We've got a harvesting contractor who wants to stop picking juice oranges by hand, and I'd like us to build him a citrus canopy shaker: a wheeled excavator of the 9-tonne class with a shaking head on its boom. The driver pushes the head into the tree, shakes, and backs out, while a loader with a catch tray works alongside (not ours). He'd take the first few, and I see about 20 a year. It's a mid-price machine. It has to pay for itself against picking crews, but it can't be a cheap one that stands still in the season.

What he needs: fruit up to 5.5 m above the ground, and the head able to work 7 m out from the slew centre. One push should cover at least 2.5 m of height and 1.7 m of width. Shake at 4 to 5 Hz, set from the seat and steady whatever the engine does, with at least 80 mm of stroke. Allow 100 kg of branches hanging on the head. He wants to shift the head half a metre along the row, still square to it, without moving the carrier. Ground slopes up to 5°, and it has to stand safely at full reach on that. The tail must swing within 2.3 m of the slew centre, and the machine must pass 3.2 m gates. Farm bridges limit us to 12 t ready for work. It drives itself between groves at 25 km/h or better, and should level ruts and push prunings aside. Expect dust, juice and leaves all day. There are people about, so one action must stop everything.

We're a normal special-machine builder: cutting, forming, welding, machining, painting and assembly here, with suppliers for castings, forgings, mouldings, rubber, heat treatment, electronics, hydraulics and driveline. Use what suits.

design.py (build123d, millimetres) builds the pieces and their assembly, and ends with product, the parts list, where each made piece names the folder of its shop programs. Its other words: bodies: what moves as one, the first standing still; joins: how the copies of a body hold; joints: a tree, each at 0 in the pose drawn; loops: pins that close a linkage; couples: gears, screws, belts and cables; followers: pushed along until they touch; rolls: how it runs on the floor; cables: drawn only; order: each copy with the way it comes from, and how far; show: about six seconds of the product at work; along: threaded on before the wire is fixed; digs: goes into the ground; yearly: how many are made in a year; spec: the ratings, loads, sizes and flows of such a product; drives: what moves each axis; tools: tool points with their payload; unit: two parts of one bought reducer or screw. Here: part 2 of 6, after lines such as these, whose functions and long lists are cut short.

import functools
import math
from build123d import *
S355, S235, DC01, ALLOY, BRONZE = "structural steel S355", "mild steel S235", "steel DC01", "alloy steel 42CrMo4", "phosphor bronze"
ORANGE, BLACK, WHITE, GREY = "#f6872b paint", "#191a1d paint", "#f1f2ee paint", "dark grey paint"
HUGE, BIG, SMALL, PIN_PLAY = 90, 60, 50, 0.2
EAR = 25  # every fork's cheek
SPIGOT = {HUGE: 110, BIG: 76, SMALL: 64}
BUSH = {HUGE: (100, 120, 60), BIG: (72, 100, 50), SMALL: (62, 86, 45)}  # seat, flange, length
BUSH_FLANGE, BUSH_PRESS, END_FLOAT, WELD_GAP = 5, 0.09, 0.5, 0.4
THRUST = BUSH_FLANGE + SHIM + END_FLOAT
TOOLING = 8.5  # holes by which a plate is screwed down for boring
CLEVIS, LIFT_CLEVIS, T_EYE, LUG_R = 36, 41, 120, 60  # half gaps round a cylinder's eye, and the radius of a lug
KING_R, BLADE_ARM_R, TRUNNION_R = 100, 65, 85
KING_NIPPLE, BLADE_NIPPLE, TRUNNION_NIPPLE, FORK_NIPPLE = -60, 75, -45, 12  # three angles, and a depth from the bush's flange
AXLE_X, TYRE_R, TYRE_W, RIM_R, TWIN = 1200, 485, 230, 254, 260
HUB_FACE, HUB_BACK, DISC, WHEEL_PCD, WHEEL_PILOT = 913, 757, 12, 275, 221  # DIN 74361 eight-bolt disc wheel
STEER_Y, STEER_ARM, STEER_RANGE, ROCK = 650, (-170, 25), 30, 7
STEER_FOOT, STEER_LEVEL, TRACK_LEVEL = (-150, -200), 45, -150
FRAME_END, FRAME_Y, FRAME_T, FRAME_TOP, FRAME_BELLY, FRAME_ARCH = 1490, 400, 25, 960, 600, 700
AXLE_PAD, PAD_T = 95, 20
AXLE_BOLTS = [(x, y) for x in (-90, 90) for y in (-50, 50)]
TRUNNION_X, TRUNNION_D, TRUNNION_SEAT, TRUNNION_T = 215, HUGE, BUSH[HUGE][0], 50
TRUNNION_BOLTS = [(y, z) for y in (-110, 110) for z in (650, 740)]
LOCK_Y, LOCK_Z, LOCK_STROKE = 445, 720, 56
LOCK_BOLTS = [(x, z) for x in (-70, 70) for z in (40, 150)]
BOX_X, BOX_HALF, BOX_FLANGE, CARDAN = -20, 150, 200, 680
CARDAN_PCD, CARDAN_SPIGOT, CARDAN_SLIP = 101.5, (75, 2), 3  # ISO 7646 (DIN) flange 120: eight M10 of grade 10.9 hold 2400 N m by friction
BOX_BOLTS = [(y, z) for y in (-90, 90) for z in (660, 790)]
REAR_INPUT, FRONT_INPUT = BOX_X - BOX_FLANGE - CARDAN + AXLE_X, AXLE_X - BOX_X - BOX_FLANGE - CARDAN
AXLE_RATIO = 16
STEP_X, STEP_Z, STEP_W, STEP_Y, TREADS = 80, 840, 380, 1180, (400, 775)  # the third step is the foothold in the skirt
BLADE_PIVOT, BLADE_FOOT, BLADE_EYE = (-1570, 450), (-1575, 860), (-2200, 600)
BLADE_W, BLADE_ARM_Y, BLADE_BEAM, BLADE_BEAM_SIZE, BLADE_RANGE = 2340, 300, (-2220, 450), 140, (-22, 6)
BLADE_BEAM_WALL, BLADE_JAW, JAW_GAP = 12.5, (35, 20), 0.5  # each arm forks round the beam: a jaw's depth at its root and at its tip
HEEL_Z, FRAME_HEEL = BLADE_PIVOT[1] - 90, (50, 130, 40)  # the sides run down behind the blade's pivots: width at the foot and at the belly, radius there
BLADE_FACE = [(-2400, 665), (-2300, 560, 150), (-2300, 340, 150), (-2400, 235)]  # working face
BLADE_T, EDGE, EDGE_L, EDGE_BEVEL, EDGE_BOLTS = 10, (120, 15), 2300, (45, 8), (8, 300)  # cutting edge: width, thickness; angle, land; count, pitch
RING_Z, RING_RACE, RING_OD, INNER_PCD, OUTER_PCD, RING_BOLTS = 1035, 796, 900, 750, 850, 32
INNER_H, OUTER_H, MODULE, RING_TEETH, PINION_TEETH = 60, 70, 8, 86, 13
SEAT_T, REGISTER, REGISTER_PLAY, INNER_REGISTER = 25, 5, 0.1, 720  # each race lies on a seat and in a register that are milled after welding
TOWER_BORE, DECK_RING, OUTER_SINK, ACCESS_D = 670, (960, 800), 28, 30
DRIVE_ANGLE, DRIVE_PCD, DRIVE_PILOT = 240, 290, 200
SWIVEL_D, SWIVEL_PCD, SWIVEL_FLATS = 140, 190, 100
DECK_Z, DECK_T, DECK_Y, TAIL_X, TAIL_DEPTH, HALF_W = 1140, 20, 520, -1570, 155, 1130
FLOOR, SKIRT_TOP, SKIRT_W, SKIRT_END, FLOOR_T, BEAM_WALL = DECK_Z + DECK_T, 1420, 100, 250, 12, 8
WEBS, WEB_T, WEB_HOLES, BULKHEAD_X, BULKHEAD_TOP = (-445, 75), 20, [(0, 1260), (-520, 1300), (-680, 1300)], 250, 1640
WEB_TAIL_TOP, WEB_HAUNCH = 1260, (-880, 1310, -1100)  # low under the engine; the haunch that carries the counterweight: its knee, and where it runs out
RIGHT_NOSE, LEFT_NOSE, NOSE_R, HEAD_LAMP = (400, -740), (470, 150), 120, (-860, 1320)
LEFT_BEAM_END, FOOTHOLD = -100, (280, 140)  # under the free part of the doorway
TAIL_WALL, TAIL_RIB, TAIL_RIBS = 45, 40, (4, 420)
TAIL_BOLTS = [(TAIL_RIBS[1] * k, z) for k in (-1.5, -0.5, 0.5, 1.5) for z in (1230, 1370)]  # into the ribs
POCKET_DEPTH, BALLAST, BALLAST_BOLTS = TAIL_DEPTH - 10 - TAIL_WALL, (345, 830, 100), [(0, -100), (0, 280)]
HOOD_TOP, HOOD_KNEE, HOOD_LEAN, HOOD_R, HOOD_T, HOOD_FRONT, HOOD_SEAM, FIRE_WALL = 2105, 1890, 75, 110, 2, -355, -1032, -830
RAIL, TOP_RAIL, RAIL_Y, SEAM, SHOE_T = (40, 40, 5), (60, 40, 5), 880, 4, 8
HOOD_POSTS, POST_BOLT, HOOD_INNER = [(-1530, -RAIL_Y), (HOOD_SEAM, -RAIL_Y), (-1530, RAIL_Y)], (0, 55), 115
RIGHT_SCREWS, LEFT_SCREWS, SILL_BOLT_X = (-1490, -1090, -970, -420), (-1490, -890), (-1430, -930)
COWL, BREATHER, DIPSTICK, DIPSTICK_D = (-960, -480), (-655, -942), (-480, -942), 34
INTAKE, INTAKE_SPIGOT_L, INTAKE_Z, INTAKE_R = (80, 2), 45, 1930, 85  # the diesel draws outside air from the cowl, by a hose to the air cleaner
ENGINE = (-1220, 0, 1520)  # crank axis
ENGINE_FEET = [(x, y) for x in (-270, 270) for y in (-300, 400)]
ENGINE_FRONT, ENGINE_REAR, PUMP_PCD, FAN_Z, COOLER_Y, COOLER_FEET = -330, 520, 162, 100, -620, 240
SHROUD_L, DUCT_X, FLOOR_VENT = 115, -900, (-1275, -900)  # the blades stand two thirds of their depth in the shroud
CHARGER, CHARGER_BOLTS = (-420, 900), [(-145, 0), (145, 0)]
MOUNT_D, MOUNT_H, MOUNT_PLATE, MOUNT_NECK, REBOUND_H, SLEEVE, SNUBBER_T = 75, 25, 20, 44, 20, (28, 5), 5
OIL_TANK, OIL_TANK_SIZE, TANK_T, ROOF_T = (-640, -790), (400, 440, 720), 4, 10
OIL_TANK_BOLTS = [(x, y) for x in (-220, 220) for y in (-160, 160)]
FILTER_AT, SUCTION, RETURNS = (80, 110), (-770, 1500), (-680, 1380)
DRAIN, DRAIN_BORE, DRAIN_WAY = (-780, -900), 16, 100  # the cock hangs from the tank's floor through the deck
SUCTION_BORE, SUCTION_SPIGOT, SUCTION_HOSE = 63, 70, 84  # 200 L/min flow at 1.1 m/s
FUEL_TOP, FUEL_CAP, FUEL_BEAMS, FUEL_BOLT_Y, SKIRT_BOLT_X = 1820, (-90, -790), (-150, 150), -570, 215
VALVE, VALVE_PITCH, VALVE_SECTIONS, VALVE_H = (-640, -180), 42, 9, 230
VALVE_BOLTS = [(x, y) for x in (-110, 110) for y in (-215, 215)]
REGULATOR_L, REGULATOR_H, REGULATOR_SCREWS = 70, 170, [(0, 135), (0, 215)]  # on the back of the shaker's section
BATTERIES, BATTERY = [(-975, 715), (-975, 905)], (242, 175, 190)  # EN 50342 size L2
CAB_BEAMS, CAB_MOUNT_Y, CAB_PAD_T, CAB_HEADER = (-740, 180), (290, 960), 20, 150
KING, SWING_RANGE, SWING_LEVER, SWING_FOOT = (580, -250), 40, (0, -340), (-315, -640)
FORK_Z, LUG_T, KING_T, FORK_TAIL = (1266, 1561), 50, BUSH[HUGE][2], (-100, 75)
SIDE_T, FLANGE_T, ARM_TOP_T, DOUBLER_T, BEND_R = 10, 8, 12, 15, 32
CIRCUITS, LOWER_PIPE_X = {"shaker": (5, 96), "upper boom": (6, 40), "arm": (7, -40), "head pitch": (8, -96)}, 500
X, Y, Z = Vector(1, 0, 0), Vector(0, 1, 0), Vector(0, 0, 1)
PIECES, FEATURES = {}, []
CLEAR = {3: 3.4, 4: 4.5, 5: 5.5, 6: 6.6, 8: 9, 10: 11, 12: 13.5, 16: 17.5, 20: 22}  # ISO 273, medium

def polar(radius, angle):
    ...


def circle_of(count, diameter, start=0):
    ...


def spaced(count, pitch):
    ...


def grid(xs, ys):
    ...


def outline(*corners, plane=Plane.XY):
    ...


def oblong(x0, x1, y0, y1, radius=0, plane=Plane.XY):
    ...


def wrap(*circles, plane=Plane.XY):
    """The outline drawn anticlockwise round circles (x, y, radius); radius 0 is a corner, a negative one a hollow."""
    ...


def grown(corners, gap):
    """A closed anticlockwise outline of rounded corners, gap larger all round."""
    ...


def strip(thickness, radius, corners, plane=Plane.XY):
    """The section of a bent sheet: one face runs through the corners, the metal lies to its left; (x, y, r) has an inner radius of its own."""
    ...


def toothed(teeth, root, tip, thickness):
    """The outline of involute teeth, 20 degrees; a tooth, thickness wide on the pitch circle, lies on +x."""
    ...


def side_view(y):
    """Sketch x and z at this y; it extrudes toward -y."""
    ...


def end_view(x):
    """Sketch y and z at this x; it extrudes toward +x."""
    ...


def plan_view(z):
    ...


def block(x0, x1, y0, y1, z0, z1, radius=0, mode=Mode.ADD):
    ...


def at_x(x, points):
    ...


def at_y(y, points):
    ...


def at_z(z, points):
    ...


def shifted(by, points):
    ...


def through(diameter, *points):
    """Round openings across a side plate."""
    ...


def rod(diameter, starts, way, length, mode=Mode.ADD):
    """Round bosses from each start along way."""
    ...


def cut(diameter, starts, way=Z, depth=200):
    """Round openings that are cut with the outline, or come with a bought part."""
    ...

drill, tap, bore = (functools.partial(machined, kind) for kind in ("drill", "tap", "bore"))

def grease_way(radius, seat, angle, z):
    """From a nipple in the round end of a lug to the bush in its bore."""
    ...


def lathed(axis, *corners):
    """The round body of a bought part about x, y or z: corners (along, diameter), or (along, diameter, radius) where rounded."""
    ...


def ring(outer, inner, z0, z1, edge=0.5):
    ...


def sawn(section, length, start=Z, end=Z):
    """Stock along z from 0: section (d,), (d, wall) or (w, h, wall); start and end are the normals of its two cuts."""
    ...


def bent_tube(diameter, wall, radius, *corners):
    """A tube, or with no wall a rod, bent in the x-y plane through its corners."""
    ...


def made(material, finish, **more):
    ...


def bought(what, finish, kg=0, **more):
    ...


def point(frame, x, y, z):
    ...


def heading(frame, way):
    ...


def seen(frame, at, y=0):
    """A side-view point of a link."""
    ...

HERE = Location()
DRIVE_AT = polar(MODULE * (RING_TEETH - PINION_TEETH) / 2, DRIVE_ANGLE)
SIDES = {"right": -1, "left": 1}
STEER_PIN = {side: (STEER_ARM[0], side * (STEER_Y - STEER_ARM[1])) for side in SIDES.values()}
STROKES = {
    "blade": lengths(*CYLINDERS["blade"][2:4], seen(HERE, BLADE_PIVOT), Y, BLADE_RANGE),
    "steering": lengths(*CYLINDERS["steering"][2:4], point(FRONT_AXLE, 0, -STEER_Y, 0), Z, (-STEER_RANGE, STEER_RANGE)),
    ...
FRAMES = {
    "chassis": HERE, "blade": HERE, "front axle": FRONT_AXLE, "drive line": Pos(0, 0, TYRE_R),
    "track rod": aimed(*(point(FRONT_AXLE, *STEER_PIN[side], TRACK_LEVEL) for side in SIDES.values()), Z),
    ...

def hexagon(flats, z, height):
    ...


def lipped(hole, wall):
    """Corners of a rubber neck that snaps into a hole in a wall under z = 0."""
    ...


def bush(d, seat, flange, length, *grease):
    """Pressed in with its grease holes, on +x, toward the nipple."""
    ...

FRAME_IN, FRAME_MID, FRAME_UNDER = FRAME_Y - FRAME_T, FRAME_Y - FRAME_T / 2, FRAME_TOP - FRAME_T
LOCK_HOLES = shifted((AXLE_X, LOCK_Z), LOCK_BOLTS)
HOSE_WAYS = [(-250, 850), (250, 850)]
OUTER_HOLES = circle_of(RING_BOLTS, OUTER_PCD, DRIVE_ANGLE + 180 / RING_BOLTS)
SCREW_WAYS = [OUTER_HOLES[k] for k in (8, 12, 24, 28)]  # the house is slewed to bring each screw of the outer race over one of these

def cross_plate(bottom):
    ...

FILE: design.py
def ring_seat(edge, register, z):
    """A race's flat seat at z, milled in from a ring's edge up to the register."""
    revolve(oblong(edge / 2 + math.copysign(1, edge - register), register / 2, z, z + REGISTER, plane=Plane.XZ), Axis.Z, mode=Mode.SUBTRACT)
    FEATURES.append({"kind": "seat", "edge": edge, "register": register, "z": z, "depth": REGISTER})


def lug(foot_a, foot_b, at):
    extrude(wrap((*foot_a, 0), (*foot_b, 0), (*at, LUG_R), plane=side_view(EAR / 2)), EAR)
    through(SPIGOT[SMALL] + WELD_GAP, at)


@made(S355, BLACK)
def make_frame_side():
    with BuildPart() as part:
        foot, root, radius = FRAME_HEEL
        heel = [(-FRAME_END, HEEL_Z), (foot - FRAME_END, HEEL_Z), (root - FRAME_END, FRAME_BELLY, radius)]
        extrude(outline(*heel, (-700, FRAME_BELLY, 200), (-560, 540, 200), (720, 540, 200), (960, FRAME_ARCH, 200), (FRAME_END, FRAME_ARCH),
                        (FRAME_END, FRAME_UNDER), (-FRAME_END, FRAME_UNDER), plane=side_view(FRAME_T / 2)), FRAME_T)
        through(70, (AXLE_X - 200, 850))  # hose way
        tap(16, at_y(-FRAME_T / 2, LOCK_HOLES), Y, FRAME_T)
    return part.part


@made(S355, BLACK)
def make_frame_top():
    with BuildPart() as part:
        extrude(oblong(-FRAME_END - 5, FRAME_END + 5, -FRAME_Y - 15, FRAME_Y + 15, 20), FRAME_T)
        cut(SWIVEL_D + 1, [(0, 0, 0)])
        cut(ACCESS_D, SCREW_WAYS)
        tap(12, at_z(FRAME_T, circle_of(4, SWIVEL_PCD, 45)), -Z, FRAME_T)
    return part.part


@made(S355, BLACK)
def make_frame_rear():
    with BuildPart() as part:
        cross_plate(HEEL_Z)
        cut(90, at_x(0, HOSE_WAYS), X)
    return part.part


@made(S355, BLACK)
def make_trunnion_plate():
    with BuildPart() as part:
        cross_plate(FRAME_BELLY + 10)
        cut(90, at_x(0, HOSE_WAYS), X)
        drill(CLEAR[20], at_x(0, TRUNNION_BOLTS), X, FRAME_T)
    return part.part


@made(S355, BLACK)
def make_gearbox_plate():
    with BuildPart() as part:
        cross_plate(FRAME_BELLY + 10)
        cut(90, at_x(0, HOSE_WAYS), X)
        drill(CLEAR[16], at_x(0, BOX_BOLTS), X, FRAME_T)
    return part.part


@made(S355, BLACK)
def make_axle_pad():
    with BuildPart() as part:
        extrude(oblong(-125, 125, -80, 80, 15), PAD_T)
        cut(CLEAR[20], AXLE_BOLTS)
    return part.part


@made(S355, BLACK)
def make_tower_ring():
    with BuildPart() as part:
        seat = RING_Z - FRAME_TOP
        rod(RING_RACE - 4, [(0, 0, 0)], Z, seat + REGISTER)
        cut(TOWER_BORE, [(0, 0, 0)])
        ring_seat(RING_RACE - 4, INNER_REGISTER - REGISTER_PLAY, seat)
        drill(TOOLING, at_z(seat + REGISTER, circle_of(6, (TOWER_BORE + INNER_REGISTER) / 2)), -Z, seat + REGISTER)
        tap(16, at_z(seat, circle_of(RING_BOLTS, INNER_PCD)), -Z, 42)
    return part.part


@made(S355, BLACK)
def make_blade_pivot_lug():
    with BuildPart() as part:
        lug((-FRAME_END, BLADE_PIVOT[1] - 80), (-FRAME_END, BLADE_PIVOT[1] + 130), BLADE_PIVOT)
    return part.part


@made(S355, BLACK)
def make_blade_foot_lug():
    with BuildPart() as part:
        lug((-FRAME_END, BLADE_FOOT[1] - 90), (-FRAME_END, BLADE_FOOT[1] + 75), BLADE_FOOT)
    return part.part


@made(S355, BLACK)
def make_trunnion_block():
    with BuildPart() as part:
        extrude(wrap((0, 0, TRUNNION_R), (120, 160, 30), (120, 265, 30), (-120, 265, 30), (-120, 160, 30)), TRUNNION_T)
        bore(TRUNNION_SEAT, [(0, 0, TRUNNION_T)], -Z, TRUNNION_T)
        grease_way(TRUNNION_R, TRUNNION_SEAT, TRUNNION_NIPPLE, TRUNNION_T / 2)
        drill(TOOLING, at_z(TRUNNION_T, [(-60, 130), (60, 130)]), -Z, TRUNNION_T)
        tap(20, at_z(0, shifted((0, -TYRE_R), TRUNNION_BOLTS)), Z, TRUNNION_T)
    return part.part


@made(BRONZE, "bronze")
def make_trunnion_bush():
    with BuildPart() as part:
        bush(TRUNNION_D, TRUNNION_SEAT, BUSH[HUGE][1], TRUNNION_T - 2, TRUNNION_T / 2)
    return part.part


@made(S235, BLACK)
def make_step_arm():
    with BuildPart() as part:
        sawn((50, 50, 4), STEP_Y - FRAME_Y)
    return part.part


@made(S235, BLACK)
def make_step_side():
    with BuildPart() as part:
        extrude(outline((STEP_Y - 180, TREADS[0] - 15, 10), (STEP_Y, TREADS[0] - 15, 10), (STEP_Y, STEP_Z + 15), (STEP_Y - 260, STEP_Z + 15), plane=end_view(-3)), 6)
    return part.part


@made(S235, BLACK)
def make_step_tread():
    with BuildPart() as part:
        extrude(oblong(6 - STEP_W / 2, STEP_W / 2 - 6, -170, -10), 8)
        cut(30, grid(spaced(6, 55), (-120, -60)))
    return part.part


# ---------------------------------------------------------------- blade

BEAM_BACK, BEAM_TOP = BLADE_BEAM[0] + BLADE_BEAM_SIZE / 2, BLADE_BEAM[1] + BLADE_BEAM_SIZE / 2
LIP = (seen(HERE, BLADE_FACE[2]) - seen(HERE, BLADE_FACE[3])).normalized()
EDGE_PLACE = Plane(seen(HERE, BLADE_FACE[3]) - LIP * 45, x_dir=-Y, z_dir=-Y.cross(LIP)).location
EDGE_HOLES = grid(spaced(*EDGE_BOLTS), [85])


@made(S355, BLACK)
def make_mouldboard():
    with BuildPart() as part:
        extrude(strip(BLADE_T, 0, BLADE_FACE, side_view(BLADE_W / 2 - SIDE_T)), BLADE_W - 2 * SIDE_T)
        drill(CLEAR[12], [point(EDGE_PLACE, x, y, 0) for x, y in EDGE_HOLES], heading(EDGE_PLACE, -Z), BLADE_T)
    return part.part


@made("wear steel 450 HB", BLACK)
def make_cutting_edge():
    with BuildPart() as part:
        (wide, thick), (angle, land) = EDGE, EDGE_BEVEL
        extrude(outline((0, 0), (wide, 0), (wide, thick), ((thick - land) / math.tan(math.radians(angle)), thick), (0, land), plane=end_view(-EDGE_L / 2)), EDGE_L)
        drill(CLEAR[12], at_z(thick, EDGE_HOLES), -Z, thick)
    return part.part


@made(S355, BLACK)
def make_blade_end():
    with BuildPart() as part:
        extrude(outline((-2425, 215, 10), (-2340, 215, 30), (BEAM_BACK + 12, 370, 20), (BEAM_BACK + 12, 530, 20), (-2380, 680, 20), (-2420, 670, 10), plane=side_view(SIDE_T / 2)), SIDE_T)
        through(12, BLADE_BEAM)  # vent
    return part.part


@made(S355, BLACK)
def make_blade_beam():
    with BuildPart() as part:
        sawn((BLADE_BEAM_SIZE, BLADE_BEAM_SIZE, BLADE_BEAM_WALL), BLADE_W - 2 * SIDE_T)
    return part.part


@made(S355, BLACK)
def make_blade_arm():
    with BuildPart() as part:
        reach, half, corner = BEAM_BACK - BLADE_PIVOT[0], BLADE_BEAM_SIZE / 2, 2 * BLADE_BEAM_WALL
        end, root, tip = reach - BLADE_BEAM_SIZE + corner, half + BLADE_JAW[0], half + BLADE_JAW[1]
        extrude(wrap((0, 0, BLADE_ARM_R), (reach, root, 0), (end, tip, 0), (end, -tip, 0), (reach, -root, 0)), LUG_T)
        block(end - 2 * corner, reach, -half - JAW_GAP, half + JAW_GAP, 0, LUG_T, corner, Mode.SUBTRACT)
        bore(BUSH[SMALL][0], [(0, 0, LUG_T)], -Z, LUG_T)
        grease_way(BLADE_ARM_R, BUSH[SMALL][0], BLADE_NIPPLE, LUG_T / 2)
        drill(TOOLING, at_z(LUG_T, [(-110, 0), (-400, 0)]), -Z, LUG_T)
    return part.part


@made(S355, BLACK)
def make_blade_eye_lug():
    with BuildPart() as part:
        lug((BLADE_BEAM[0] - 55, BEAM_TOP), (BLADE_BEAM[0] + 55, BEAM_TOP), BLADE_EYE)
    return part.part


# ---------------------------------------------------------------- axles, drive line and wheels, bought

REAR_UNIT = f"rigid drive axle, 8 t, with differential, planetary hub reducers {AXLE_RATIO}:1 and wet brakes"
FRONT_UNIT = f"steering drive axle, 8 t, with differential, planetary hub reducers {AXLE_RATIO}:1, wet brakes and 65/36 steering cylinder"
BOX_UNIT = "two-speed transfer gearbox with 80 cm3 axial piston motor, hydraulic shift and spring-applied parking brake, 1500 Nm"
WHEEL_UNIT = "8.25-20 14 PR tyre on 7.0-20 disc wheel"
LOCK_UNIT = "axle lock cylinder 65/55 with pilot-operated check valve"
SPINDLE_D, SPINDLE_END, SPINDLE_NUT, SPLINE, BALL_PIN = 100, 890, (130, 20), 40, 30


def axle_beam(half):
    add(Solid.make_sphere(165))
    extrude(oblong(-65, 65, -65, 65, 25, side_view(half)), 2 * half)
    rod(340, [(0, -60, 0)], Y, 24)


def axle_input(start, end):
    lathed(Z, (start, 50), (end - 120, 50), (end - 120, 70), (end - 100, 70), (end - 100, 50), (end - CARDAN_SLIP - 2, 50))
    hexagon(SPLINE, end - CARDAN_SLIP - 2, 54)


def wheel_hub():
    lathed(Z, (HUB_BACK, 290), (HUB_FACE - 32, 290), (HUB_FACE - 32, 330), (HUB_FACE, 330), (HUB_FACE, WHEEL_PILOT - 0.4), (1060, WHEEL_PILOT - 0.4, 20), (1060, 120), (1068, 120))
    cut(SPINDLE_D + 0.2, [(0, 0, HUB_BACK)], Z, SPINDLE_END + 0.2 - HUB_BACK)
    cut(SPINDLE_NUT[0] + 2, [(0, 0, SPINDLE_END + 0.2)], -Z, SPINDLE_NUT[1] + 0.4)
    tap(20, at_z(HUB_FACE, circle_of(8, WHEEL_PCD)), -Z, 31)


@bought(REAR_UNIT, BLACK, 190)
def make_rear_axle():
    with BuildPart() as part:
        axle_beam(HUB_BACK - 40)
        lathed(X, (100, 230), (220, 150), (REAR_INPUT - 8, 120))
        for side in SIDES.values():
            rod(270, [(0, side * (HUB_BACK - 42), 0)], Y * side, 40)
            rod(SPINDLE_D, [(0, side * (HUB_BACK - 10), 0)], Y * side, SPINDLE_END - HUB_BACK + 10)
            rod(SPINDLE_NUT[0], [(0, side * SPINDLE_END, 0)], -Y * side, SPINDLE_NUT[1])
            block(-125, 125, side * FRAME_MID - 80, side * FRAME_MID + 80, 45, AXLE_PAD, 15)
            tap(20, at_z(AXLE_PAD, shifted((0, side * FRAME_MID), AXLE_BOLTS)), -Z, 40)
        cut(45, [(0, -SPINDLE_END, 0)], Y, 2 * SPINDLE_END)
        cut(50.2, [(0, 0, 0)], X, REAR_INPUT)
        cut(70.2, [(REAR_INPUT - 120.1, 0, 0)], X, 20.2)
    return part.part


@bought(REAR_UNIT, "steel", 6)
def make_rear_axle_input():
    with BuildPart() as part:
        axle_input(23, REAR_INPUT)
    return part.part


@bought(REAR_UNIT, BLACK, 52)
def make_rear_hub():
    with BuildPart() as part:
        wheel_hub()
        rod(44, [(0, 0, 2)], Z, HUB_FACE)  # half shaft
    return part.part


@bought(FRONT_UNIT, BLACK, 170)
def make_front_axle():
    with BuildPart() as part:
        shoulder, journal = TRUNNION_X - THRUST, TRUNNION_D - 0.25
        axle_beam(STEER_Y - 120)
        lathed(X, (8 - FRONT_INPUT, journal), (-shoulder, journal), (-shoulder, 130), (-100, 200), (100, 200), (shoulder, 130), (shoulder, journal), (TRUNNION_X + TRUNNION_T - 4, journal))
        for side in SIDES.values():
            pin_y = side * STEER_Y
            block(-60, 60, *sorted((pin_y - side * 150, pin_y - side * 105)), -145, 145, 10)
            for z in (-145, 102):
                extrude(wrap((0, pin_y, 50), (0, pin_y - side * 95, 50), plane=plan_view(z)), 43)
            cut(SMALL + 0.1, [(0, pin_y, -145)], Z, 290)
            block(-50, 50, side * LOCK_Y - 50, side * LOCK_Y + 50, 40, AXLE_PAD, 10)
        extrude(wrap((*STEER_FOOT, 30), (-50, STEER_FOOT[1], 40), plane=plan_view(-15)), STEER_LEVEL - 6)
        rod(BALL_PIN, [(*STEER_FOOT, 0)], Z, STEER_LEVEL + 24)
        rod(BALL_PIN + 14, [(*STEER_FOOT, STEER_LEVEL + 21)], Z, 10)
        cut(50.2, [(-100, 0, 0)], -X, FRONT_INPUT)
        cut(70.2, [(120.1 - FRONT_INPUT, 0, 0)], -X, 20.2)
    return part.part


@bought(FRONT_UNIT, "steel", 6)
def make_front_axle_input():
    with BuildPart() as part:
        axle_input(100.2, FRONT_INPUT)
    return part.part


def knuckle(side):
    lever = (STEER_ARM[0], -side * STEER_ARM[1])
    lathed(Z, (-145, SMALL), (-101.5, SMALL), (-101.5, 110), (101.5, 110), (101.5, SMALL), (145, SMALL))
    rod(110, [(0, 0, 0)], Y * side, 70)
    rod(270, [(0, side * 65, 0)], Y * side, HUB_BACK - STEER_Y - 67)
    rod(SPINDLE_D, [(0, side * 70, 0)], Y * side, SPINDLE_END - STEER_Y - 70)
    rod(SPINDLE_NUT[0], [(0, side * (SPINDLE_END - STEER_Y), 0)], -Y * side, SPINDLE_NUT[1])
    extrude(wrap((0, 0, 45), (*lever, 30), plane=plan_view(-20)), STEER_LEVEL - 1)
    rod(50, [(*lever, -20)], -Z, -41 - TRACK_LEVEL)
    rod(BALL_PIN, [(*lever, TRACK_LEVEL - 24)], Z, STEER_LEVEL * (side < 0) + 48 - TRACK_LEVEL)
    rod(BALL_PIN + 14, at_z(TRACK_LEVEL - 31, [lever]) + at_z(STEER_LEVEL + 21, [lever] * (side < 0)), Z, 10)


@bought(FRONT_UNIT, BLACK, 30)
def make_right_knuckle():
    with BuildPart() as part:
        knuckle(-1)
    return part.part


@bought(FRONT_UNIT, BLACK, 30)
def make_left_knuckle():
    with BuildPart() as part:
        knuckle(1)
    return part.part


@bought(FRONT_UNIT, BLACK, 44)
def make_front_hub():
    with BuildPart() as part:
        wheel_hub()
    return part.part


def ball_eye(x):
    rod(58, [(x, -20, 0)], Y, 40)
    through(BALL_PIN + 0.1, (x, 0))


@bought(FRONT_UNIT, BLACK, 8)
def make_track_rod():
    with BuildPart() as part:
        length = 2 * STEER_PIN[1][1]
        rod(34, [(20, 0, 0)], X, length - 40)
        ball_eye(0)
        ball_eye(length)
    return part.part


@bought(FRONT_UNIT, BLACK, 6)
def make_steering_barrel():
    with BuildPart() as part:
        lathed(X, (20, 34), (50, 34), (50, 76, 8), (290, 76))
        ball_eye(0)
        block(90, 130, -18, 18, -55, 0, 4)
        cut(65, [(65, 0, 0)], X, STROKES["steering"][2] - STROKES["steering"][1] + 25)
        cut(36.2, [(65, 0, 0)], X, 300)
    return part.part


@bought(FRONT_UNIT, "chrome", 3)
def make_steering_rod():
    with BuildPart() as part:
        back = 65 - STROKES["steering"][1]
        lathed(X, (back, 64.8), (back + 25, 64.8), (back + 25, 36), (-20, 36))
        ball_eye(0)
    return part.part


@bought(LOCK_UNIT, BLACK, 12)
def make_lock_ram():
    with BuildPart() as part:
        foot, back = LOCK_Z - TYRE_R - AXLE_PAD, FRAME_Y - LOCK_Y
        block(-45, 45, back, 45, foot, foot + 195, 8)
        block(-95, 95, back, back + 15, foot + 15, foot + 175)
        cut(55.2, [(0, 0, 0)], Z, foot + 30)
        cut(65, [(0, 0, foot + 20)], Z, 2 * LOCK_STROKE + 18)
        cut(CLEAR[16], at_y(back, shifted((0, foot), LOCK_BOLTS)), Y, 15)
    return part.part


@bought(LOCK_UNIT, "chrome", 4)
def make_lock_plunger():
    with BuildPart() as part:
        head = LOCK_Z - TYRE_R - AXLE_PAD + 20 + LOCK_STROKE
        lathed(Z, (0, 55, 24), (head, 55), (head, 64.8), (head + 18, 64.8))
    return part.part


TRAVEL_MOTOR_Z = 215


@bought(BOX_UNIT, BLACK, 115)
def make_transfer_box():
    with BuildPart() as part:
        extrude(wrap((0, 0, 100), (85, 150, 40), (85, 300, 40), (-85, 300, 40), (-85, 150, 40), plane=end_view(-BOX_HALF)), 2 * BOX_HALF)
        extrude([Face(Wire.make_circle(85, Plane((BOX_HALF, 0, TRAVEL_MOTOR_Z), z_dir=X)))], 200)
        block(BOX_HALF + 200, BOX_HALF + 270, -80, 80, TRAVEL_MOTOR_Z - 70, TRAVEL_MOTOR_Z + 70, 12)
        cut(60.2, [(-BOX_HALF, 0, 0)], X, 2 * BOX_HALF)
        tap(16, at_x(-BOX_HALF, shifted((0, -TYRE_R), BOX_BOLTS)), X, 35)
    return part.part


@bought(BOX_UNIT, "steel", 10)
def make_transfer_output():
    with BuildPart() as part:
        inner, spigot, tip = BOX_FLANGE - 14, CARDAN_SPIGOT[0] - 0.02, BOX_FLANGE + CARDAN_SPIGOT[1]
        lathed(X, (-BOX_FLANGE, 120), (-inner, 120), (-inner, 72), (-BOX_HALF - 0.5, 72), (-BOX_HALF - 0.5, 60), (BOX_HALF + 0.5, 60), (BOX_HALF + 0.5, 72), (inner, 72), (inner, 120), (BOX_FLANGE, 120))
        for way in (1, -1):
            lathed(X, (way * BOX_FLANGE, spigot), (way * (tip - 0.5), spigot), (way * tip, spigot - 1))
            tap(10, at_x(way * BOX_FLANGE, CARDAN_BOLTS), -way * X, 14)
    return part.part


CARDAN_BOLTS = circle_of(8, CARDAN_PCD, 22.5)


@bought("cardan shaft, 1500 Nm, 680 long, DIN flange 120 with 75 H7 recess and 8 holes, and splined slip yoke", BLACK, 13)
def make_cardan_shaft():
    with BuildPart() as part:
        lathed(Z, (0, 120), (12, 120), (12, 60), (120, 60), (130, 70), (CARDAN - 160, 70), (CARDAN - 150, 60), (CARDAN - 70, 60), (CARDAN - 70, 68), (CARDAN, 68))
        for z in (80, CARDAN - 110):
            rod(32, [(-48, 0, z)], X, 96)
            rod(32, [(0, -48, z)], Y, 96)
        extrude(outline(*circle_of(6, (SPLINE + 0.1) / math.cos(math.pi / 6)), plane=plan_view(CARDAN - 55)), 55, mode=Mode.SUBTRACT)
        cut(CARDAN_SPIGOT[0], [(0, 0, 0)], Z, CARDAN_SPIGOT[1] + 0.5)
        cut(10.2, CARDAN_BOLTS, Z, 12)
    return part.part


BEAD, LUGS = 89, 22


@bought(WHEEL_UNIT, BLACK, 30)
def make_rim():
    with BuildPart() as part:
        mid, well = TWIN / 2, RIM_R - 8
        revolve(strip(DISC, 10, [(WHEEL_PILOT / 2, 0), (180, 0), (well + 5, 85)], Plane.XZ), Axis.Z)
        revolve(outline((well, mid - BEAD - 8, 6), (RIM_R + 28, mid - BEAD - 8), (RIM_R + 28, mid - BEAD), (RIM_R, mid - BEAD), (RIM_R, mid + BEAD), (RIM_R + 28, mid + BEAD),
                        (RIM_R + 28, mid + BEAD + 8), (well, mid + BEAD + 8, 6), plane=Plane.XZ), Axis.Z)
        cut(CLEAR[20], circle_of(8, WHEEL_PCD), Z, DISC)
    return part.part


@bought(WHEEL_UNIT, "black rubber", 40, material="rubber NR")
def make_tyre():
    with BuildPart() as part:
        half, base = TYRE_W / 2, TYRE_R - 20
        outer = [(RIM_R, BEAD), (RIM_R + 30, BEAD), (345, half + 3, 130), (base, half - 6, 30)]
        inner = [(RIM_R, BEAD - 22), (345, half - 16, 100), (base - 22, half - 24, 45)]
        mirrored = lambda side: [(c[0], -c[1], *c[2:]) for c in side]
        revolve(outline(*mirrored(outer), *outer[::-1], *inner, *mirrored(inner)[::-1], plane=Plane.XZ), Axis.Z)
        tread = Solid.extrude(outline((-45, -8), (0, -8), (40, 55), (45, half - 8), (-25, half - 8), (-28, 55), plane=end_view(base - 22)), X * (TYRE_R - base + 30)) & Solid.make_cylinder(TYRE_R, 2 * half, plan_view(-half))
        add([Rot(0, 0, 360 * (k + row / 2) / LUGS) * (tread.mirror(Plane.XY) if row else tread) for k in range(LUGS) for row in (0, 1)])
    return part.part


# ---------------------------------------------------------------- slewing gear, bought

RING_UNIT = f"ball slewing ring {RING_OD}, inner teeth m{MODULE} z{RING_TEETH}, sealed"
DRIVE_UNIT = f"slew drive: 45 cm3 piston motor, spring-applied brake, two-stage planetary reducer 20:1, pinion m{MODULE} z{PINION_TEETH}"
SWIVEL_UNIT = "hydraulic rotary joint, 12 ports, 30 MPa"  # travel 2, blade 2, steering 2, brakes 2, axle lock, gear shift, parking brake, case drain
OUTER_Z, PINION_Z = DECK_Z - SEAT_T - OUTER_H, RING_Z + REGISTER + 2
DRIVE_HOLES = circle_of(12, DRIVE_PCD, DRIVE_ANGLE + 30)
TOOTH_SHIFT, DRIVE_TOP, SWIVEL_TOP = 0.4, 560, 1290
TOOTH = MODULE * (math.pi / 2 + 2 * TOOTH_SHIFT * math.tan(math.radians(20)))


@bought(RING_UNIT, "blackened steel", 48)
def make_inner_race():
    with BuildPart() as part:
        rod(RING_RACE - 0.4, [(0, 0, 0)], Z, INNER_H)
        gaps = toothed(RING_TEETH, MODULE * (RING_TEETH / 2 - 1 + TOOTH_SHIFT), MODULE * (RING_TEETH / 2 + 1.25 + TOOTH_SHIFT), TOOTH + 0.2)
        extrude(gaps.rotate(Axis.Z, DRIVE_ANGLE), INNER_H, mode=Mode.SUBTRACT)
        cut(INNER_REGISTER, [(0, 0, 0)], Z, REGISTER + 1)
        cut(CLEAR[16], circle_of(RING_BOLTS, INNER_PCD))
    return part.part


@bought(RING_UNIT, BLACK, 68)
def make_outer_race():
    with BuildPart() as part:
        ring(RING_OD, RING_RACE, 0, OUTER_H, 1)
        cut(CLEAR[16], OUTER_HOLES)
        cut(26, OUTER_HOLES, Z, OUTER_SINK)
    return part.part


@bought(DRIVE_UNIT, ORANGE, 82)
def make_slew_drive():
    with BuildPart() as part:
        lathed(Z, (2 - DECK_T, DRIVE_PILOT), (0, DRIVE_PILOT), (0, 330), (22, 330), (22, 190), (130, 190), (130, 245), (290, 245), (300, 230), (320, 170), (460, 160))
        extrude([Rot(0, 0, DRIVE_ANGLE + 60 * k) * oblong(80, 120, -6, 6, plane=plan_view(22)) for k in range(6)], 108)  # ribs
        rod(18, at_z(290, circle_of(12, 215)), Z, 22)
        block(-85, 85, -75, 75, 460, DRIVE_TOP, 15)
        rod(36, [(0, y, 510) for y in (-40, 40)], X, 145)  # relief valves
        cut(85.2, [(0, 0, -DECK_T)], Z, 150)
        cut(CLEAR[16], DRIVE_HOLES, Z, 22)
    return part.part


@bought(DRIVE_UNIT, "steel", 12)
def make_slew_pinion():
    with BuildPart() as part:
        extrude(toothed(PINION_TEETH, MODULE * (PINION_TEETH / 2 - 1.25 + TOOTH_SHIFT), MODULE * (PINION_TEETH / 2 + 1 + TOOTH_SHIFT), TOOTH - 0.8), RING_Z + INNER_H - PINION_Z)
        rod(85, [(0, 0, 0)], Z, FLOOR - DECK_T + 149.8 - PINION_Z)
    return part.part

@bought(SWIVEL_UNIT, BLACK, 20)
def make_swivel_housing():
    with BuildPart() as part:
        lathed(Z, (-115, SWIVEL_D), (0, SWIVEL_D), (0, 220), (20, 220), (20, SWIVEL_D), (150, SWIVEL_D))
        cut(SWIVEL_FLATS - 3.8, [(0, 0, -100)], Z, 250)
        cut(SWIVEL_FLATS + 10.2, [(0, 0, -100)], Z, 20.4)
        cut(CLEAR[12], circle_of(4, SWIVEL_PCD, 45))
    return part.part


def flatted(diameter, flats):
    return Face(Wire.make_circle(diameter / 2)) & oblong(-diameter, diameter, -flats / 2, flats / 2)


@bought(SWIVEL_UNIT, "steel", 22)
def make_swivel_spindle():
    with BuildPart() as part:
        lathed(Z, (-99.8, SWIVEL_FLATS + 10), (-79.8, SWIVEL_FLATS + 10), (-79.8, SWIVEL_FLATS - 4), (150.5, SWIVEL_FLATS - 4))
        extrude(Pos(0, 0, 150.5) * flatted(120, SWIVEL_FLATS), SWIVEL_TOP - FRAME_TOP - 150.5)
    return part.part


# ---------------------------------------------------------------- deck

DECK_REAR, DECK_FRONT, SKIRT_IN, NOSE_T = TAIL_X + DECK_T, LEFT_NOSE[0] - 5, HALF_W - SKIRT_W, 5
SILL_Y, POST_BOLTS = HALF_W - HOOD_T - RAIL[0] / 2, shifted(POST_BOLT, HOOD_POSTS)
SKIRT_H, SILL_OFFSET = SKIRT_TOP - DECK_Z, SILL_Y + SKIRT_W / 2 - HALF_W
COOLER_BOLTS = grid((-COOLER_FEET, COOLER_FEET), (-125, 125))
BATTERY_BOLTS = [(BATTERIES[0][0], y + way * (BATTERY[1] / 2 + 16)) for (_, y), way in zip(BATTERIES, (-1, 1))]
FUEL_BOLTS = [*grid(FUEL_BEAMS, [FUEL_BOLT_Y]), (SKIRT_BOLT_X, SKIRT_W / 2 - HALF_W)]
CAB_BOLTS = grid(CAB_BEAMS, CAB_MOUNT_Y)
BOLT_WAY, BOLT_WAY_D = polar(INNER_PCD / 2, 281.25), 45  # slewing brings it over each bolt of the inner race, to tighten it in service


@made(S355, ORANGE)
def make_deck_plate():
    with BuildPart() as part:
        extrude(oblong(DECK_REAR, DECK_FRONT, -DECK_Y, DECK_Y), DECK_T)
        extrude(flatted(122, SWIVEL_FLATS + 0.6), DECK_T, mode=Mode.SUBTRACT)
        cut(DRIVE_PILOT + 0.4, [DRIVE_AT])
        cut(CLEAR[16], OUTER_HOLES)  # the taps of the deck ring run out here
        cut(BOLT_WAY_D, [BOLT_WAY])
        tap(16, at_z(DECK_T, shifted(DRIVE_AT, DRIVE_HOLES) + shifted(ENGINE, ENGINE_FEET)), -Z, DECK_T)
        tap(12, at_z(DECK_T, shifted(VALVE, VALVE_BOLTS)), -Z, DECK_T)
        tap(10, at_z(DECK_T, shifted((ENGINE[0], COOLER_Y), COOLER_BOLTS[1::2])), -Z, DECK_T)
    return part.part


@made(S355, ORANGE)
def make_deck_ring():
    """The outer race's seat, drawn face up; with the deck it is 45 thick."""
    with BuildPart() as part:
        rod(DECK_RING[0], [(0, 0, 0)], Z, SEAT_T + REGISTER)
        cut(DECK_RING[1], [(0, 0, 0)])
        ring_seat(DECK_RING[1], RING_OD + REGISTER_PLAY, SEAT_T)
        drill(TOOLING, at_z(SEAT_T + REGISTER, circle_of(6, (DECK_RING[0] + RING_OD) / 2)), -Z, SEAT_T + REGISTER)
        tap(16, [(x, -y, SEAT_T) for x, y in OUTER_HOLES], -Z, SEAT_T)
    return part.part


@bought("blanking plug for a 45 hole in a wall of 20", "black rubber", 0.05, material="rubber NBR")
def make_deck_plug():
    with BuildPart() as part:
        lathed(Z, *lipped(BOLT_WAY_D, DECK_T), (0, BOLT_WAY_D + 10), (4, BOLT_WAY_D + 10, 2))
    return part.part


@made(S355, ORANGE)
def make_deck_web():
    with BuildPart() as part:
        knee_x, knee_z, run_out = WEB_HAUNCH
        extrude(outline((DECK_REAR, FLOOR), (BULKHEAD_X, FLOOR), (BULKHEAD_X, BULKHEAD_TOP), (190, BULKHEAD_TOP, 60), (0, SKIRT_TOP, 120), (-800, SKIRT_TOP, 80),
                        (knee_x, knee_z, 80), (run_out, WEB_TAIL_TOP, 300), (DECK_REAR, WEB_TAIL_TOP), plane=side_view(0)), -WEB_T)
        through(110, *WEB_HOLES)  # hose and cable ways
    return part.part


@made(S355, ORANGE)
def make_bulkhead():
    with BuildPart() as part:
        extrude(oblong(WEBS[0], WEBS[1] + WEB_T, FLOOR, BULKHEAD_TOP, plane=end_view(0)), EAR)
    return part.part


@made(S355, ORANGE)
def make_king_lug():
    with BuildPart() as part:
        root = BULKHEAD_X + EAR - KING[0]
        extrude(wrap((0, 0, KING_R), (root, WEBS[1] + WEB_T - KING[1], 0), (root, WEBS[0] - KING[1], 0)), KING_T)  # it spans from web to web
        bore(BUSH[HUGE][0], [(0, 0, KING_T)], -Z, KING_T)
        grease_way(KING_R, BUSH[HUGE][0], KING_NIPPLE, KING_T / 2)
        drill(TOOLING, at_z(KING_T, [(-130, -60), (-130, 60)]), -Z, KING_T)
    return part.part


SWING_HEEL = (-130, 55)  # where the lugs end behind their pin, and how deep they are there


@made(S355, ORANGE)
def make_swing_lug():
    with BuildPart() as part:
        root = WEBS[0] - SWING_FOOT[1]
        extrude(wrap((0, 0, LUG_R), (135, 45, -65), (230, root - 20, 0), (230, root, 0), (SWING_HEEL[0], root, 0), (SWING_HEEL[0], root - SWING_HEEL[1], 0)), EAR)  # hollowed for the barrel
        cut(SPIGOT[SMALL] + WELD_GAP, [(0, 0, 0)])
    return part.part


@made(S355, ORANGE)
def make_swing_rib():
    """Ties the heels of the swing lugs down to the deck."""
    with BuildPart() as part:
        top = FORK_Z[0] + CLEVIS + EAR
        extrude(outline((WEBS[0], FLOOR), (WEBS[0], top), (WEBS[0] - SWING_HEEL[1], top), (WEBS[0] - 2 * SWING_HEEL[1], FLOOR), plane=end_view(-WEB_T)), WEB_T)
    return part.part


@made(S355, ORANGE)
def make_tail_plate():
    with BuildPart() as part:
        extrude(oblong(-SKIRT_IN, SKIRT_IN, DECK_Z, SKIRT_TOP, plane=end_view(0)), DECK_T)
        cut(CLEAR[20], at_x(0, TAIL_BOLTS), X)
    return part.part


@made(S235, ORANGE)
def make_side_beam():
    with BuildPart() as part:
        sawn((SKIRT_W, SKIRT_H, BEAM_WALL), SKIRT_END - TAIL_X)
        tap(8, [(y, SKIRT_H / 2, x - TAIL_X) for x, y in [(SKIRT_BOLT_X, 0), *grid(SILL_BOLT_X, [-SILL_OFFSET])]], -Y, BEAM_WALL)
    return part.part


@made(S235, ORANGE)
def make_left_side_beam():
    with BuildPart() as part:
        sawn((SKIRT_W, SKIRT_H, BEAM_WALL), LEFT_BEAM_END - TAIL_X)
        tap(8, [(SILL_OFFSET, SKIRT_H / 2, x - TAIL_X) for x in SILL_BOLT_X], -Y, BEAM_WALL)
    return part.part


def floor_plate(side, nose, beam_end):
    y0, y1, y2, x = side * DECK_Y, side * SKIRT_IN, side * (HALF_W - NOSE_T), nose[0] - NOSE_T
    extrude(outline((DECK_REAR, y0), (DECK_REAR, y1), (beam_end, y1), (beam_end, y2), (x, y2, NOSE_R), (x, y0)), FLOOR_T)


@made(S235, ORANGE)
def make_right_floor():
    with BuildPart() as part:
        floor_plate(-1, RIGHT_NOSE, SKIRT_END)
        extrude([Pos(FLOOR_VENT[0] + x, FLOOR_VENT[1]) * oblong(-8, 8, -110, 110, 6) for x in spaced(14, 30)], FLOOR_T, mode=Mode.SUBTRACT)  # cooling air
        cut(DRAIN_WAY, [DRAIN])
        tap(10, at_z(FLOOR_T, shifted(OIL_TANK, OIL_TANK_BOLTS) + shifted((ENGINE[0], COOLER_Y), COOLER_BOLTS[::2]) + POST_BOLTS[:2]), -Z, FLOOR_T)
    return part.part


@made(S235, ORANGE)
def make_left_floor():
    with BuildPart() as part:
        floor_plate(1, LEFT_NOSE, LEFT_BEAM_END)
        drill(CLEAR[8], at_z(FLOOR_T, BATTERY_BOLTS), -Z, FLOOR_T)
        tap(10, at_z(FLOOR_T, POST_BOLTS[2:] + shifted(CHARGER, CHARGER_BOLTS)), -Z, FLOOR_T)
    return part.part


@made(S235, ORANGE)
def make_right_nose():
    with BuildPart() as part:
        extrude(strip(NOSE_T, NOSE_R, [(SKIRT_END, -HALF_W), (RIGHT_NOSE[0], -HALF_W), RIGHT_NOSE], plan_view(DECK_Z)), SKIRT_H)
        cut(90, at_x(RIGHT_NOSE[0], [HEAD_LAMP]), -X, NOSE_T)
    return part.part


@made(S235, ORANGE)
def make_left_nose():
    with BuildPart() as part:
        extrude(strip(NOSE_T, NOSE_R, [LEFT_NOSE, (LEFT_NOSE[0], HALF_W), (LEFT_BEAM_END, HALF_W)], plan_view(DECK_Z)), SKIRT_H)
        extrude(oblong(STEP_X - FOOTHOLD[0] / 2, STEP_X + FOOTHOLD[0] / 2, FLOOR, FLOOR + FOOTHOLD[1], 20, side_view(HALF_W)), NOSE_T, mode=Mode.SUBTRACT)
    return part.part


@bought("round head lamp 24 V 55 W in rubber grommet, for a 90 hole", "#e9edf0 plastic", 0.5, material="rubber EPDM")
def make_head_lamp():
    with BuildPart() as part:
        lathed(Z, (-70, 50), (-30, 88), *lipped(90, NOSE_T), (0, 112), (10, 112), (24, 60, 30))
    return part.part


@made(S235, ORANGE)
def make_tank_beam():
    with BuildPart() as part:
        sawn((60, 60, BEAM_WALL), SKIRT_IN + WEBS[0])
        tap(8, [(0, 30, WEBS[0] - FUEL_BOLT_Y)], -Y, BEAM_WALL)
    return part.part


CAB_BEAM_ENDS = (SKIRT_IN, HALF_W - NOSE_T)


def cab_bearer(end):
    sawn((70, 70, 5), end - WEBS[1] - WEB_T)
    drill(20, [(0, 35, end - y) for y in CAB_MOUNT_Y], -Y, 5)


@made(S235, ORANGE)
def make_cab_beam():
    with BuildPart() as part:
        cab_bearer(CAB_BEAM_ENDS[0])
    return part.part


@made(S235, ORANGE)
def make_front_cab_beam():
    with BuildPart() as part:
        cab_bearer(CAB_BEAM_ENDS[1])
    return part.part


@made(S235, ORANGE)
def make_cab_pad():
    with BuildPart() as part:
        extrude(oblong(-35, 35, -45, 45, 10), CAB_PAD_T)
        tap(16, [(0, 0, CAB_PAD_T)], -Z, CAB_PAD_T)
    return part.part


def tail_section(inset, bottom):
    """The counterweight's outline from behind, which follows the hood's."""
    half = [(HALF_W, bottom - inset, 0), (HALF_W, HOOD_KNEE, HOOD_R + HOOD_T), (HALF_W - HOOD_LEAN, HOOD_TOP, HOOD_R + HOOD_T)]
    return [(y, z, max(r, 0)) for y, z, r in grown(half + [(-y, z, r) for y, z, r in half[::-1]], -inset)]


def tail_body():
    """The counterweight's outside; the parting is x = 0."""
    with BuildPart() as part:
        extrude(outline(*tail_section(8, SKIRT_TOP - 60), plane=end_view(0)), -TAIL_DEPTH + 10, taper=2)
        fillet(part.edges().group_by(Axis.X)[0].filter_by(lambda e: e.center().Z > SKIRT_TOP), 90)
        band = Solid.extrude_taper(oblong(-HALF_W, HALF_W, DECK_Z, SKIRT_TOP, plane=end_view(0)), -X * TAIL_DEPTH, 2)
        add(band.fillet(90, band.edges().group_by(Axis.X)[0].sort_by(SortBy.LENGTH)[:2]))
        fillet(part.edges(Select.NEW).filter_by(lambda e: e.center().X < -1 and e.center().Z > SKIRT_TOP - 10), 4)
    return part.part


def tail_pockets():
    """Pockets between the ribs, open toward the engine, keep the walls even and take the ballast plates"""
    half, outer, rim = (TAIL_RIBS[1] - TAIL_RIB) / 2, spaced(*TAIL_RIBS)[-1] + TAIL_RIB / 2, HALF_W - 8 - TAIL_WALL
    low, high = DECK_Z + TAIL_WALL, HOOD_TOP - 8 - TAIL_WALL
    mouths = [[(y - half, low), (y + half, low), (y + half, high), (y - half, high)] for y in spaced(TAIL_RIBS[0] - 1, TAIL_RIBS[1])]
    mouths += [[(side * y, z) for y, z in ((outer, low), (rim, low), (rim, HOOD_KNEE - 10), (rim - 58, high), (outer, high))] for side in SIDES.values()]
    pockets = [Solid.extrude_taper(outline(*((*c, 20) for c in mouth), plane=end_view(0)), -X * POCKET_DEPTH, 3) for mouth in mouths]
    return [pocket.fillet(10, pocket.edges().group_by(Axis.X)[0]) for pocket in pockets]


BALLASTS = grid(spaced(TAIL_RIBS[0] + 1, TAIL_RIBS[1]), [(DECK_Z + HOOD_TOP - 8) / 2])
BALLAST_HOLES = [hole for plate in BALLASTS for hole in shifted(plate, BALLAST_BOLTS)]


@made("cast iron", ORANGE)
def make_counterweight():
    body = tail_body()
    with BuildPart() as part:
        add(body)
        add(tail_pockets(), mode=Mode.SUBTRACT)
        tap(20, at_x(0, TAIL_BOLTS), -X, 50)
        tap(16, at_x(-POCKET_DEPTH, BALLAST_HOLES), -X, 34)
    return part.part


@made(S235, BLACK)
def make_ballast_plate():
    """Five fill the counterweight against the head: at full side reach, head and branches are 68 % of the tipping load, and 82 % with the boom swung as well."""
    with BuildPart() as part:
        wide, high, thick = BALLAST
        extrude(oblong(-wide / 2, wide / 2, -high / 2, high / 2, 40), thick)
        drill(CLEAR[16], at_z(thick, BALLAST_BOLTS), -Z, thick)
    return part.part


# ---------------------------------------------------------------- power unit and hydraulics

POWER_UNIT = "diesel power unit, 3.9 L, 4 cylinders, 60 kW at 2200 rpm, with 24 V starter and 55 A alternator"
FOOT_Z, FOOT_T = FLOOR + MOUNT_H - ENGINE[2], MOUNT_PLATE
PUMP_HOLES = circle_of(4, PUMP_PCD, 45)
CLEANER, CLEANER_END, SILENCER, TAIL_PIPE = (300, 400), -330, (650, 370), (170, 280)
BAFFLE_SCREWS, CORE = grid((-258, 258), (120, 670)), (245, 80, 710)  # half the width of the core, its foot and its top


@bought(POWER_UNIT, GREY, 345)
def make_engine():
    with BuildPart() as part:
        length = ENGINE_REAR - 90 - ENGINE_FRONT
        extrude(outline((-110, -240, 30), (110, -240, 30), (120, -90), (165, -80), (165, 90, 40), (115, 150), (115, 330), (95, 330), (90, 440, 35), (-90, 440, 35), (-95, 330), (-115, 330), (-115, 150), (-165, 90, 40), (-165, -80), (-120, -90),
                        plane=side_view(ENGINE_REAR - 90)), length)
        lathed(Y, (ENGINE_REAR - 92, 440), (ENGINE_REAR - 20, 440), (ENGINE_REAR, 260))  # SAE 4 flywheel housing
        rod(170, [(0, ENGINE_FRONT, 0)], -Y, 35)  # crank pulley
        rod(90, [(0, ENGINE_FRONT, FAN_Z)], -Y, 70)  # water pump
        rod(145, [(-180, ENGINE_FRONT, 170)], Y, 180)  # alternator
        rod(110, [(195, 90, -20)], Y, 260)  # starter
        rod(70, [(-140, -120, 280), (140, -120, 280)], Y, 500)  # manifolds
        rod(150, [(-190, 150, 350)], Y, 170)  # turbocharger
        rod(95, [(200, -150, -40)], Z, 170)  # oil filter
        for x, y in ENGINE_FEET:
            way = math.copysign(1, x)
            extrude(outline((x + way * 40, FOOT_Z), (x + way * 40, FOOT_Z + FOOT_T), (x - way * 45, FOOT_Z + FOOT_T), (way * 170, -70), (way * 140, -70), (x - way * 70, FOOT_Z), plane=side_view(y + 40)), 80)
        cut(MOUNT_NECK, at_z(FOOT_Z, ENGINE_FEET), Z, FOOT_T)
        cut(127.1, [(0, ENGINE_REAR, 0)], -Y, 14)
        tap(12, at_y(ENGINE_REAR, PUMP_HOLES), -Y, 28)
    return part.part


@bought(POWER_UNIT, "black plastic", 3)
def make_fan():
    with BuildPart() as part:
        rod(130, [(0, 0, 0)], Z, 60)
        extrude([Rot(0, 0, 360 * k / 7) * Pos(0, 0, 30) * Rot(25, 0, 0) * outline((55, -22), (245, -55, 20), (245, 55, 20), (55, 22)) for k in range(7)], 4)
    return part.part


@bought(POWER_UNIT, "black plastic", 6)
def make_air_cleaner():
    with BuildPart() as part:
        lathed(Y, (CLEANER_END, 190, 8), (-30, 190), (-30, 205), (10, 205), (40, 170, 20))
        block(115 - CLEANER[0], 0, -250, -160, -100, -75)
        x, z = COWL[0] - ENGINE[0] - CLEANER[0], INTAKE_Z - ENGINE[2] - CLEANER[1]
        rod(INTAKE[0], [(x, CLEANER_END, z)], -Y, INTAKE_SPIGOT_L)
        cut(INTAKE[0] - 2 * INTAKE[1], [(x, CLEANER_END - INTAKE_SPIGOT_L, z)], Y, 2 * INTAKE_SPIGOT_L)
    return part.part


INTAKE_HOSE, INTAKE_LEGS = (INTAKE[0] + 9, 5), (CLEANER_END - COWL[1] - 8, HOOD_TOP - HOOD_T - INTAKE_Z - 8)


@bought("moulded intake hose, 90 degree elbow, for spigots of 80", "black rubber", 0.4, material="rubber EPDM")
def make_intake_hose():
    """Pushed on 1 tight at each end, and clipped; x runs from the air cleaner to the bend, y up to the bonnet."""
    with BuildPart() as part:
        bent_tube(*INTAKE_HOSE, INTAKE_R, (-INTAKE_LEGS[0], 0), (0, 0), (0, INTAKE_LEGS[1]))
    return part.part


@bought("worm-drive hose clip DIN 3017, 80 to 100, band 12", "steel", 0.04, material="stainless steel 304")
def make_hose_clip():
    """Its screw lies on +x, toward the engine lid."""
    with BuildPart() as part:
        radius = INTAKE_HOSE[0] / 2
        rod(2 * radius + 2, [(0, 0, -6)], Z, 12)
        block(radius - 2, radius + 11, -11, 11, -6, 6, 2)
        rod(8, [(radius + 6, 11, 0)], Y, 7)
        cut(2 * radius, [(0, 0, -6)], Z, 12)
    return part.part


@bought(POWER_UNIT, "stainless steel", 12)
def make_silencer():
    with BuildPart() as part:
        lathed(X, (-250, 190, 20), (250, 190, 20))
        rod(60, [(-190, 320 - SILENCER[0], -20)], Y, SILENCER[0] - 320)
        drop = TAIL_PIPE[1] - SILENCER[1]
        rod(56, [(TAIL_PIPE[0], 0, drop + 25)], Y, HALF_W + 25 - SILENCER[0])
        cut(50, [(TAIL_PIPE[0], 100, drop + 25)], Y, HALF_W)
    return part.part


@bought("cooler pack: radiator and oil cooler, 60 kW, with fan shroud", "black paint", 42)
def make_cooler():
    with BuildPart() as part:
        block(-285, 285, -80, 80, 0, 790, 15)
        block(-285, 285, -145, 145, 0, 8, 15)
        for k in range(12):
            block(-CORE[0], CORE[0], -80, -70, 90 + 52 * k, 125 + 52 * k, mode=Mode.SUBTRACT)
        centre = ENGINE[2] + FAN_Z - FLOOR
        rod(540, [(0, 80, centre)], Y, SHROUD_L)
        cut(524, [(0, 80, centre)], Y, SHROUD_L)
        tap(6, at_y(-80, BAFFLE_SCREWS), Y, 14)
        rod(50, [(0, 0, 790)], Z, 25)
        cut(CLEAR[10], COOLER_BOLTS, Z, 8)
    return part.part


@bought("load-sensing, power-regulated axial piston pump 90 cm3, 200 L/min, 28 MPa, with gear pumps for steering and for pilot oil at a standing 3.5 MPa, SAE C flange", GREY, 58)
def make_pump():
    with BuildPart() as part:
        lathed(Z, (-12, 127), (0, 127), (0, 200), (20, 200), (20, 120), (75, 120), (100, 175), (270, 175, 15), (270, 110), (390, 110, 10))
        block(-60, 60, -105, 105, 180, 260, 12)
        cut(CLEAR[12], PUMP_HOLES, Z, 20)
    return part.part


def section_y(section):
    return VALVE[1] - spaced(VALVE_SECTIONS, VALVE_PITCH)[section]


REGULATOR_AT = Vector(VALVE[0] - 88, section_y(CIRCUITS["shaker"][0]), FLOOR)


@bought("load-sensing main control valve, 9 pressure-compensated sections, 200 L/min, one with a 60 L/min motor spool, 28 MPa relief, with 24 V 1.2 A pilot solenoid and a port that releases the slew brake", GREY, 72)
def make_main_valve():
    with BuildPart() as part:
        block(-130, 130, -235, 235, 0, 15, 15)
        block(-80, 80, -200, 200, 0, VALVE_H - 30)
        for y in spaced(VALVE_SECTIONS, VALVE_PITCH):
            block(-88, 88, y - 19, y + 19, 30, VALVE_H, 5)
        rod(32, at_x(-150, grid(spaced(VALVE_SECTIONS, VALVE_PITCH), [90])), X, 300)  # spool caps
        cut(CLEAR[12], VALVE_BOLTS, Z, 15)
        tap(6, [REGULATOR_AT - Vector(*VALVE, FLOOR) + Z * z for _, z in REGULATOR_SCREWS], X, 16)
    return part.part


@bought("proportional flow regulator for a pressure-compensated valve section: 24 V 1.2 A solenoid with plug-top driver, 48 to 60 L/min by potentiometer, 1 s ramp, stroke stop sealed at 60 L/min", GREY, 2.2)
def make_shaker_regulator():
    """Meters the shaker's oil whatever the engine's speed and the load: each pair of 100 cm3 motors gets half, for 240 to 300 rpm. Without current it shuts."""
    with BuildPart() as part:
        low, high = REGULATOR_SCREWS[0][1] - 15, REGULATOR_SCREWS[1][1] + 15
        block(-REGULATOR_L, 0, -19, 19, low, high, 3)
        rod(36, [(-REGULATOR_L / 2, 0, high)], Z, 35)
        block(-REGULATOR_L + 10, -10, -17, 17, high + 35, low + REGULATOR_H, 4)
        cut(CLEAR[6], at_x(0, REGULATOR_SCREWS), -X)
    return part.part


@bought("dual-circuit brake charging valve, 15 MPa, with two 0.75 L accumulators and low-pressure switch", GREY, 11)
def make_brake_charger():
    with BuildPart() as part:
        block(-160, 160, -45, 45, 0, 8, 10)
        block(-120, 120, -40, 40, 0, 70, 6)
        rod(36, [(x, 0, 70) for x in (-62, 62)], Z, 25)
        add([Pos(x, 0, 145) * Solid.make_sphere(60) for x in (-62, 62)])
        cut(CLEAR[10], CHARGER_BOLTS, Z, 8)
    return part.part


POST_X, POST_D = 90, 18


@bought("starter battery 12 V 62 Ah, EN 50342 L2", "black plastic", 16)
def make_battery():
    with BuildPart() as part:
        long, wide, high = BATTERY
        block(-long / 2, long / 2, -wide / 2, wide / 2, 0, high, 8)
        rod(POST_D, [(x, 0, high) for x in (-POST_X, POST_X)], Z, POST_D)
    return part.part


@bought("battery master switch 250 A on a post clamp, with 15 A blade fuse for the cab's feed", "#c0281e plastic", 0.3)
def make_master_switch():
    with BuildPart() as part:
        block(-22, 22, -20, 70, 0, 40, 6)
        rod(36, [(0, 45, 40)], Z, 12)
        block(-25, 25, 40, 50, 52, 70, 3)
        cut(POST_D, [(0, 0, 0)], Z, POST_D + 1)
    return part.part


@made(S235, ORANGE)
def make_battery_tray():
    with BuildPart() as part:
        (x, y0), (_, y1), (long, wide, _) = *BATTERY_BOLTS, BATTERY
        extrude(oblong(x - long / 2 - 15, x + long / 2 + 15, y0 - 15, y1 + 15, 10), FLOOR_T)
        extrude([Pos(at) * oblong(-long / 2 - 0.5, long / 2 + 0.5, -wide / 2 - 0.5, wide / 2 + 0.5, 6) for at in BATTERIES], FLOOR_T, mode=Mode.SUBTRACT)
        tap(8, at_z(FLOOR_T, BATTERY_BOLTS), -Z, FLOOR_T)
    return part.part


@made(S235, "zinc steel")
def make_battery_bar():
    with BuildPart() as part:
        (x, y0), (_, y1) = BATTERY_BOLTS
        extrude(oblong(x - 20, x + 20, y0 - 15, y1 + 15, 5), 5)
        cut(CLEAR[8], BATTERY_BOLTS)
    return part.part


OIL_TOP = FLOOR + OIL_TANK_SIZE[2]
FILTER_BOLTS = [(0, -75), (0, 75)]
BREATHER_AT, BREATHER_D = (BREATHER[0] - OIL_TANK[0], BREATHER[1] - OIL_TANK[1]), 60
OIL_FOOT = Vector(*OIL_TANK, FLOOR + TANK_T)
SUCTION_AT, RETURNS_AT = (Vector(x, OIL_TANK[1] + OIL_TANK_SIZE[1] / 2, z) for x, z in (SUCTION, RETURNS))
RETURN_PORTS, FILTER = spaced(2, 36), shifted(OIL_TANK, [FILTER_AT])[0]


def oil_tank_wall(way):
    x, y = way * OIL_TANK_SIZE[0] / 2, way * OIL_TANK_SIZE[1] / 2
    extrude(strip(TANK_T, 8, [(0, -y), (x, -y), (x, y), (0, y)]), OIL_TANK_SIZE[2] - TANK_T - ROOF_T)


@made(S235, ORANGE)
def make_oil_tank_front():
    with BuildPart() as part:
        oil_tank_wall(1)
    return part.part


@made(S235, ORANGE)
def make_oil_tank_back():
    with BuildPart() as part:
        oil_tank_wall(-1)
        cut(SUCTION_BORE, [SUCTION_AT - OIL_FOOT], -Y, TANK_T)
        cut(10, [RETURNS_AT - OIL_FOOT + X * x for x in RETURN_PORTS], -Y, TANK_T)
    return part.part


@bought("weld-on suction port DN 65 with shut-off cock and hose spigot", GREY, 1.1, material=S235)
def make_suction_port():
    with BuildPart() as part:
        lathed(Z, (0, SUCTION_HOSE), (40, SUCTION_HOSE), (40, SUCTION_SPIGOT), (85, SUCTION_SPIGOT))
        block(-8, 8, 0, 95, 14, 26)
        cut(SUCTION_BORE, [(0, 0, 0)])
    return part.part


@bought("weld-on drain cock G1/2 with cap", GREY, 0.2, material=S235)
def make_drain_cock():
    with BuildPart() as part:
        lathed(Z, (0, 28), (30, 28), (30, 20), (45, 20))
        cut(DRAIN_BORE, [(0, 0, 0)], Z, 25)
    return part.part
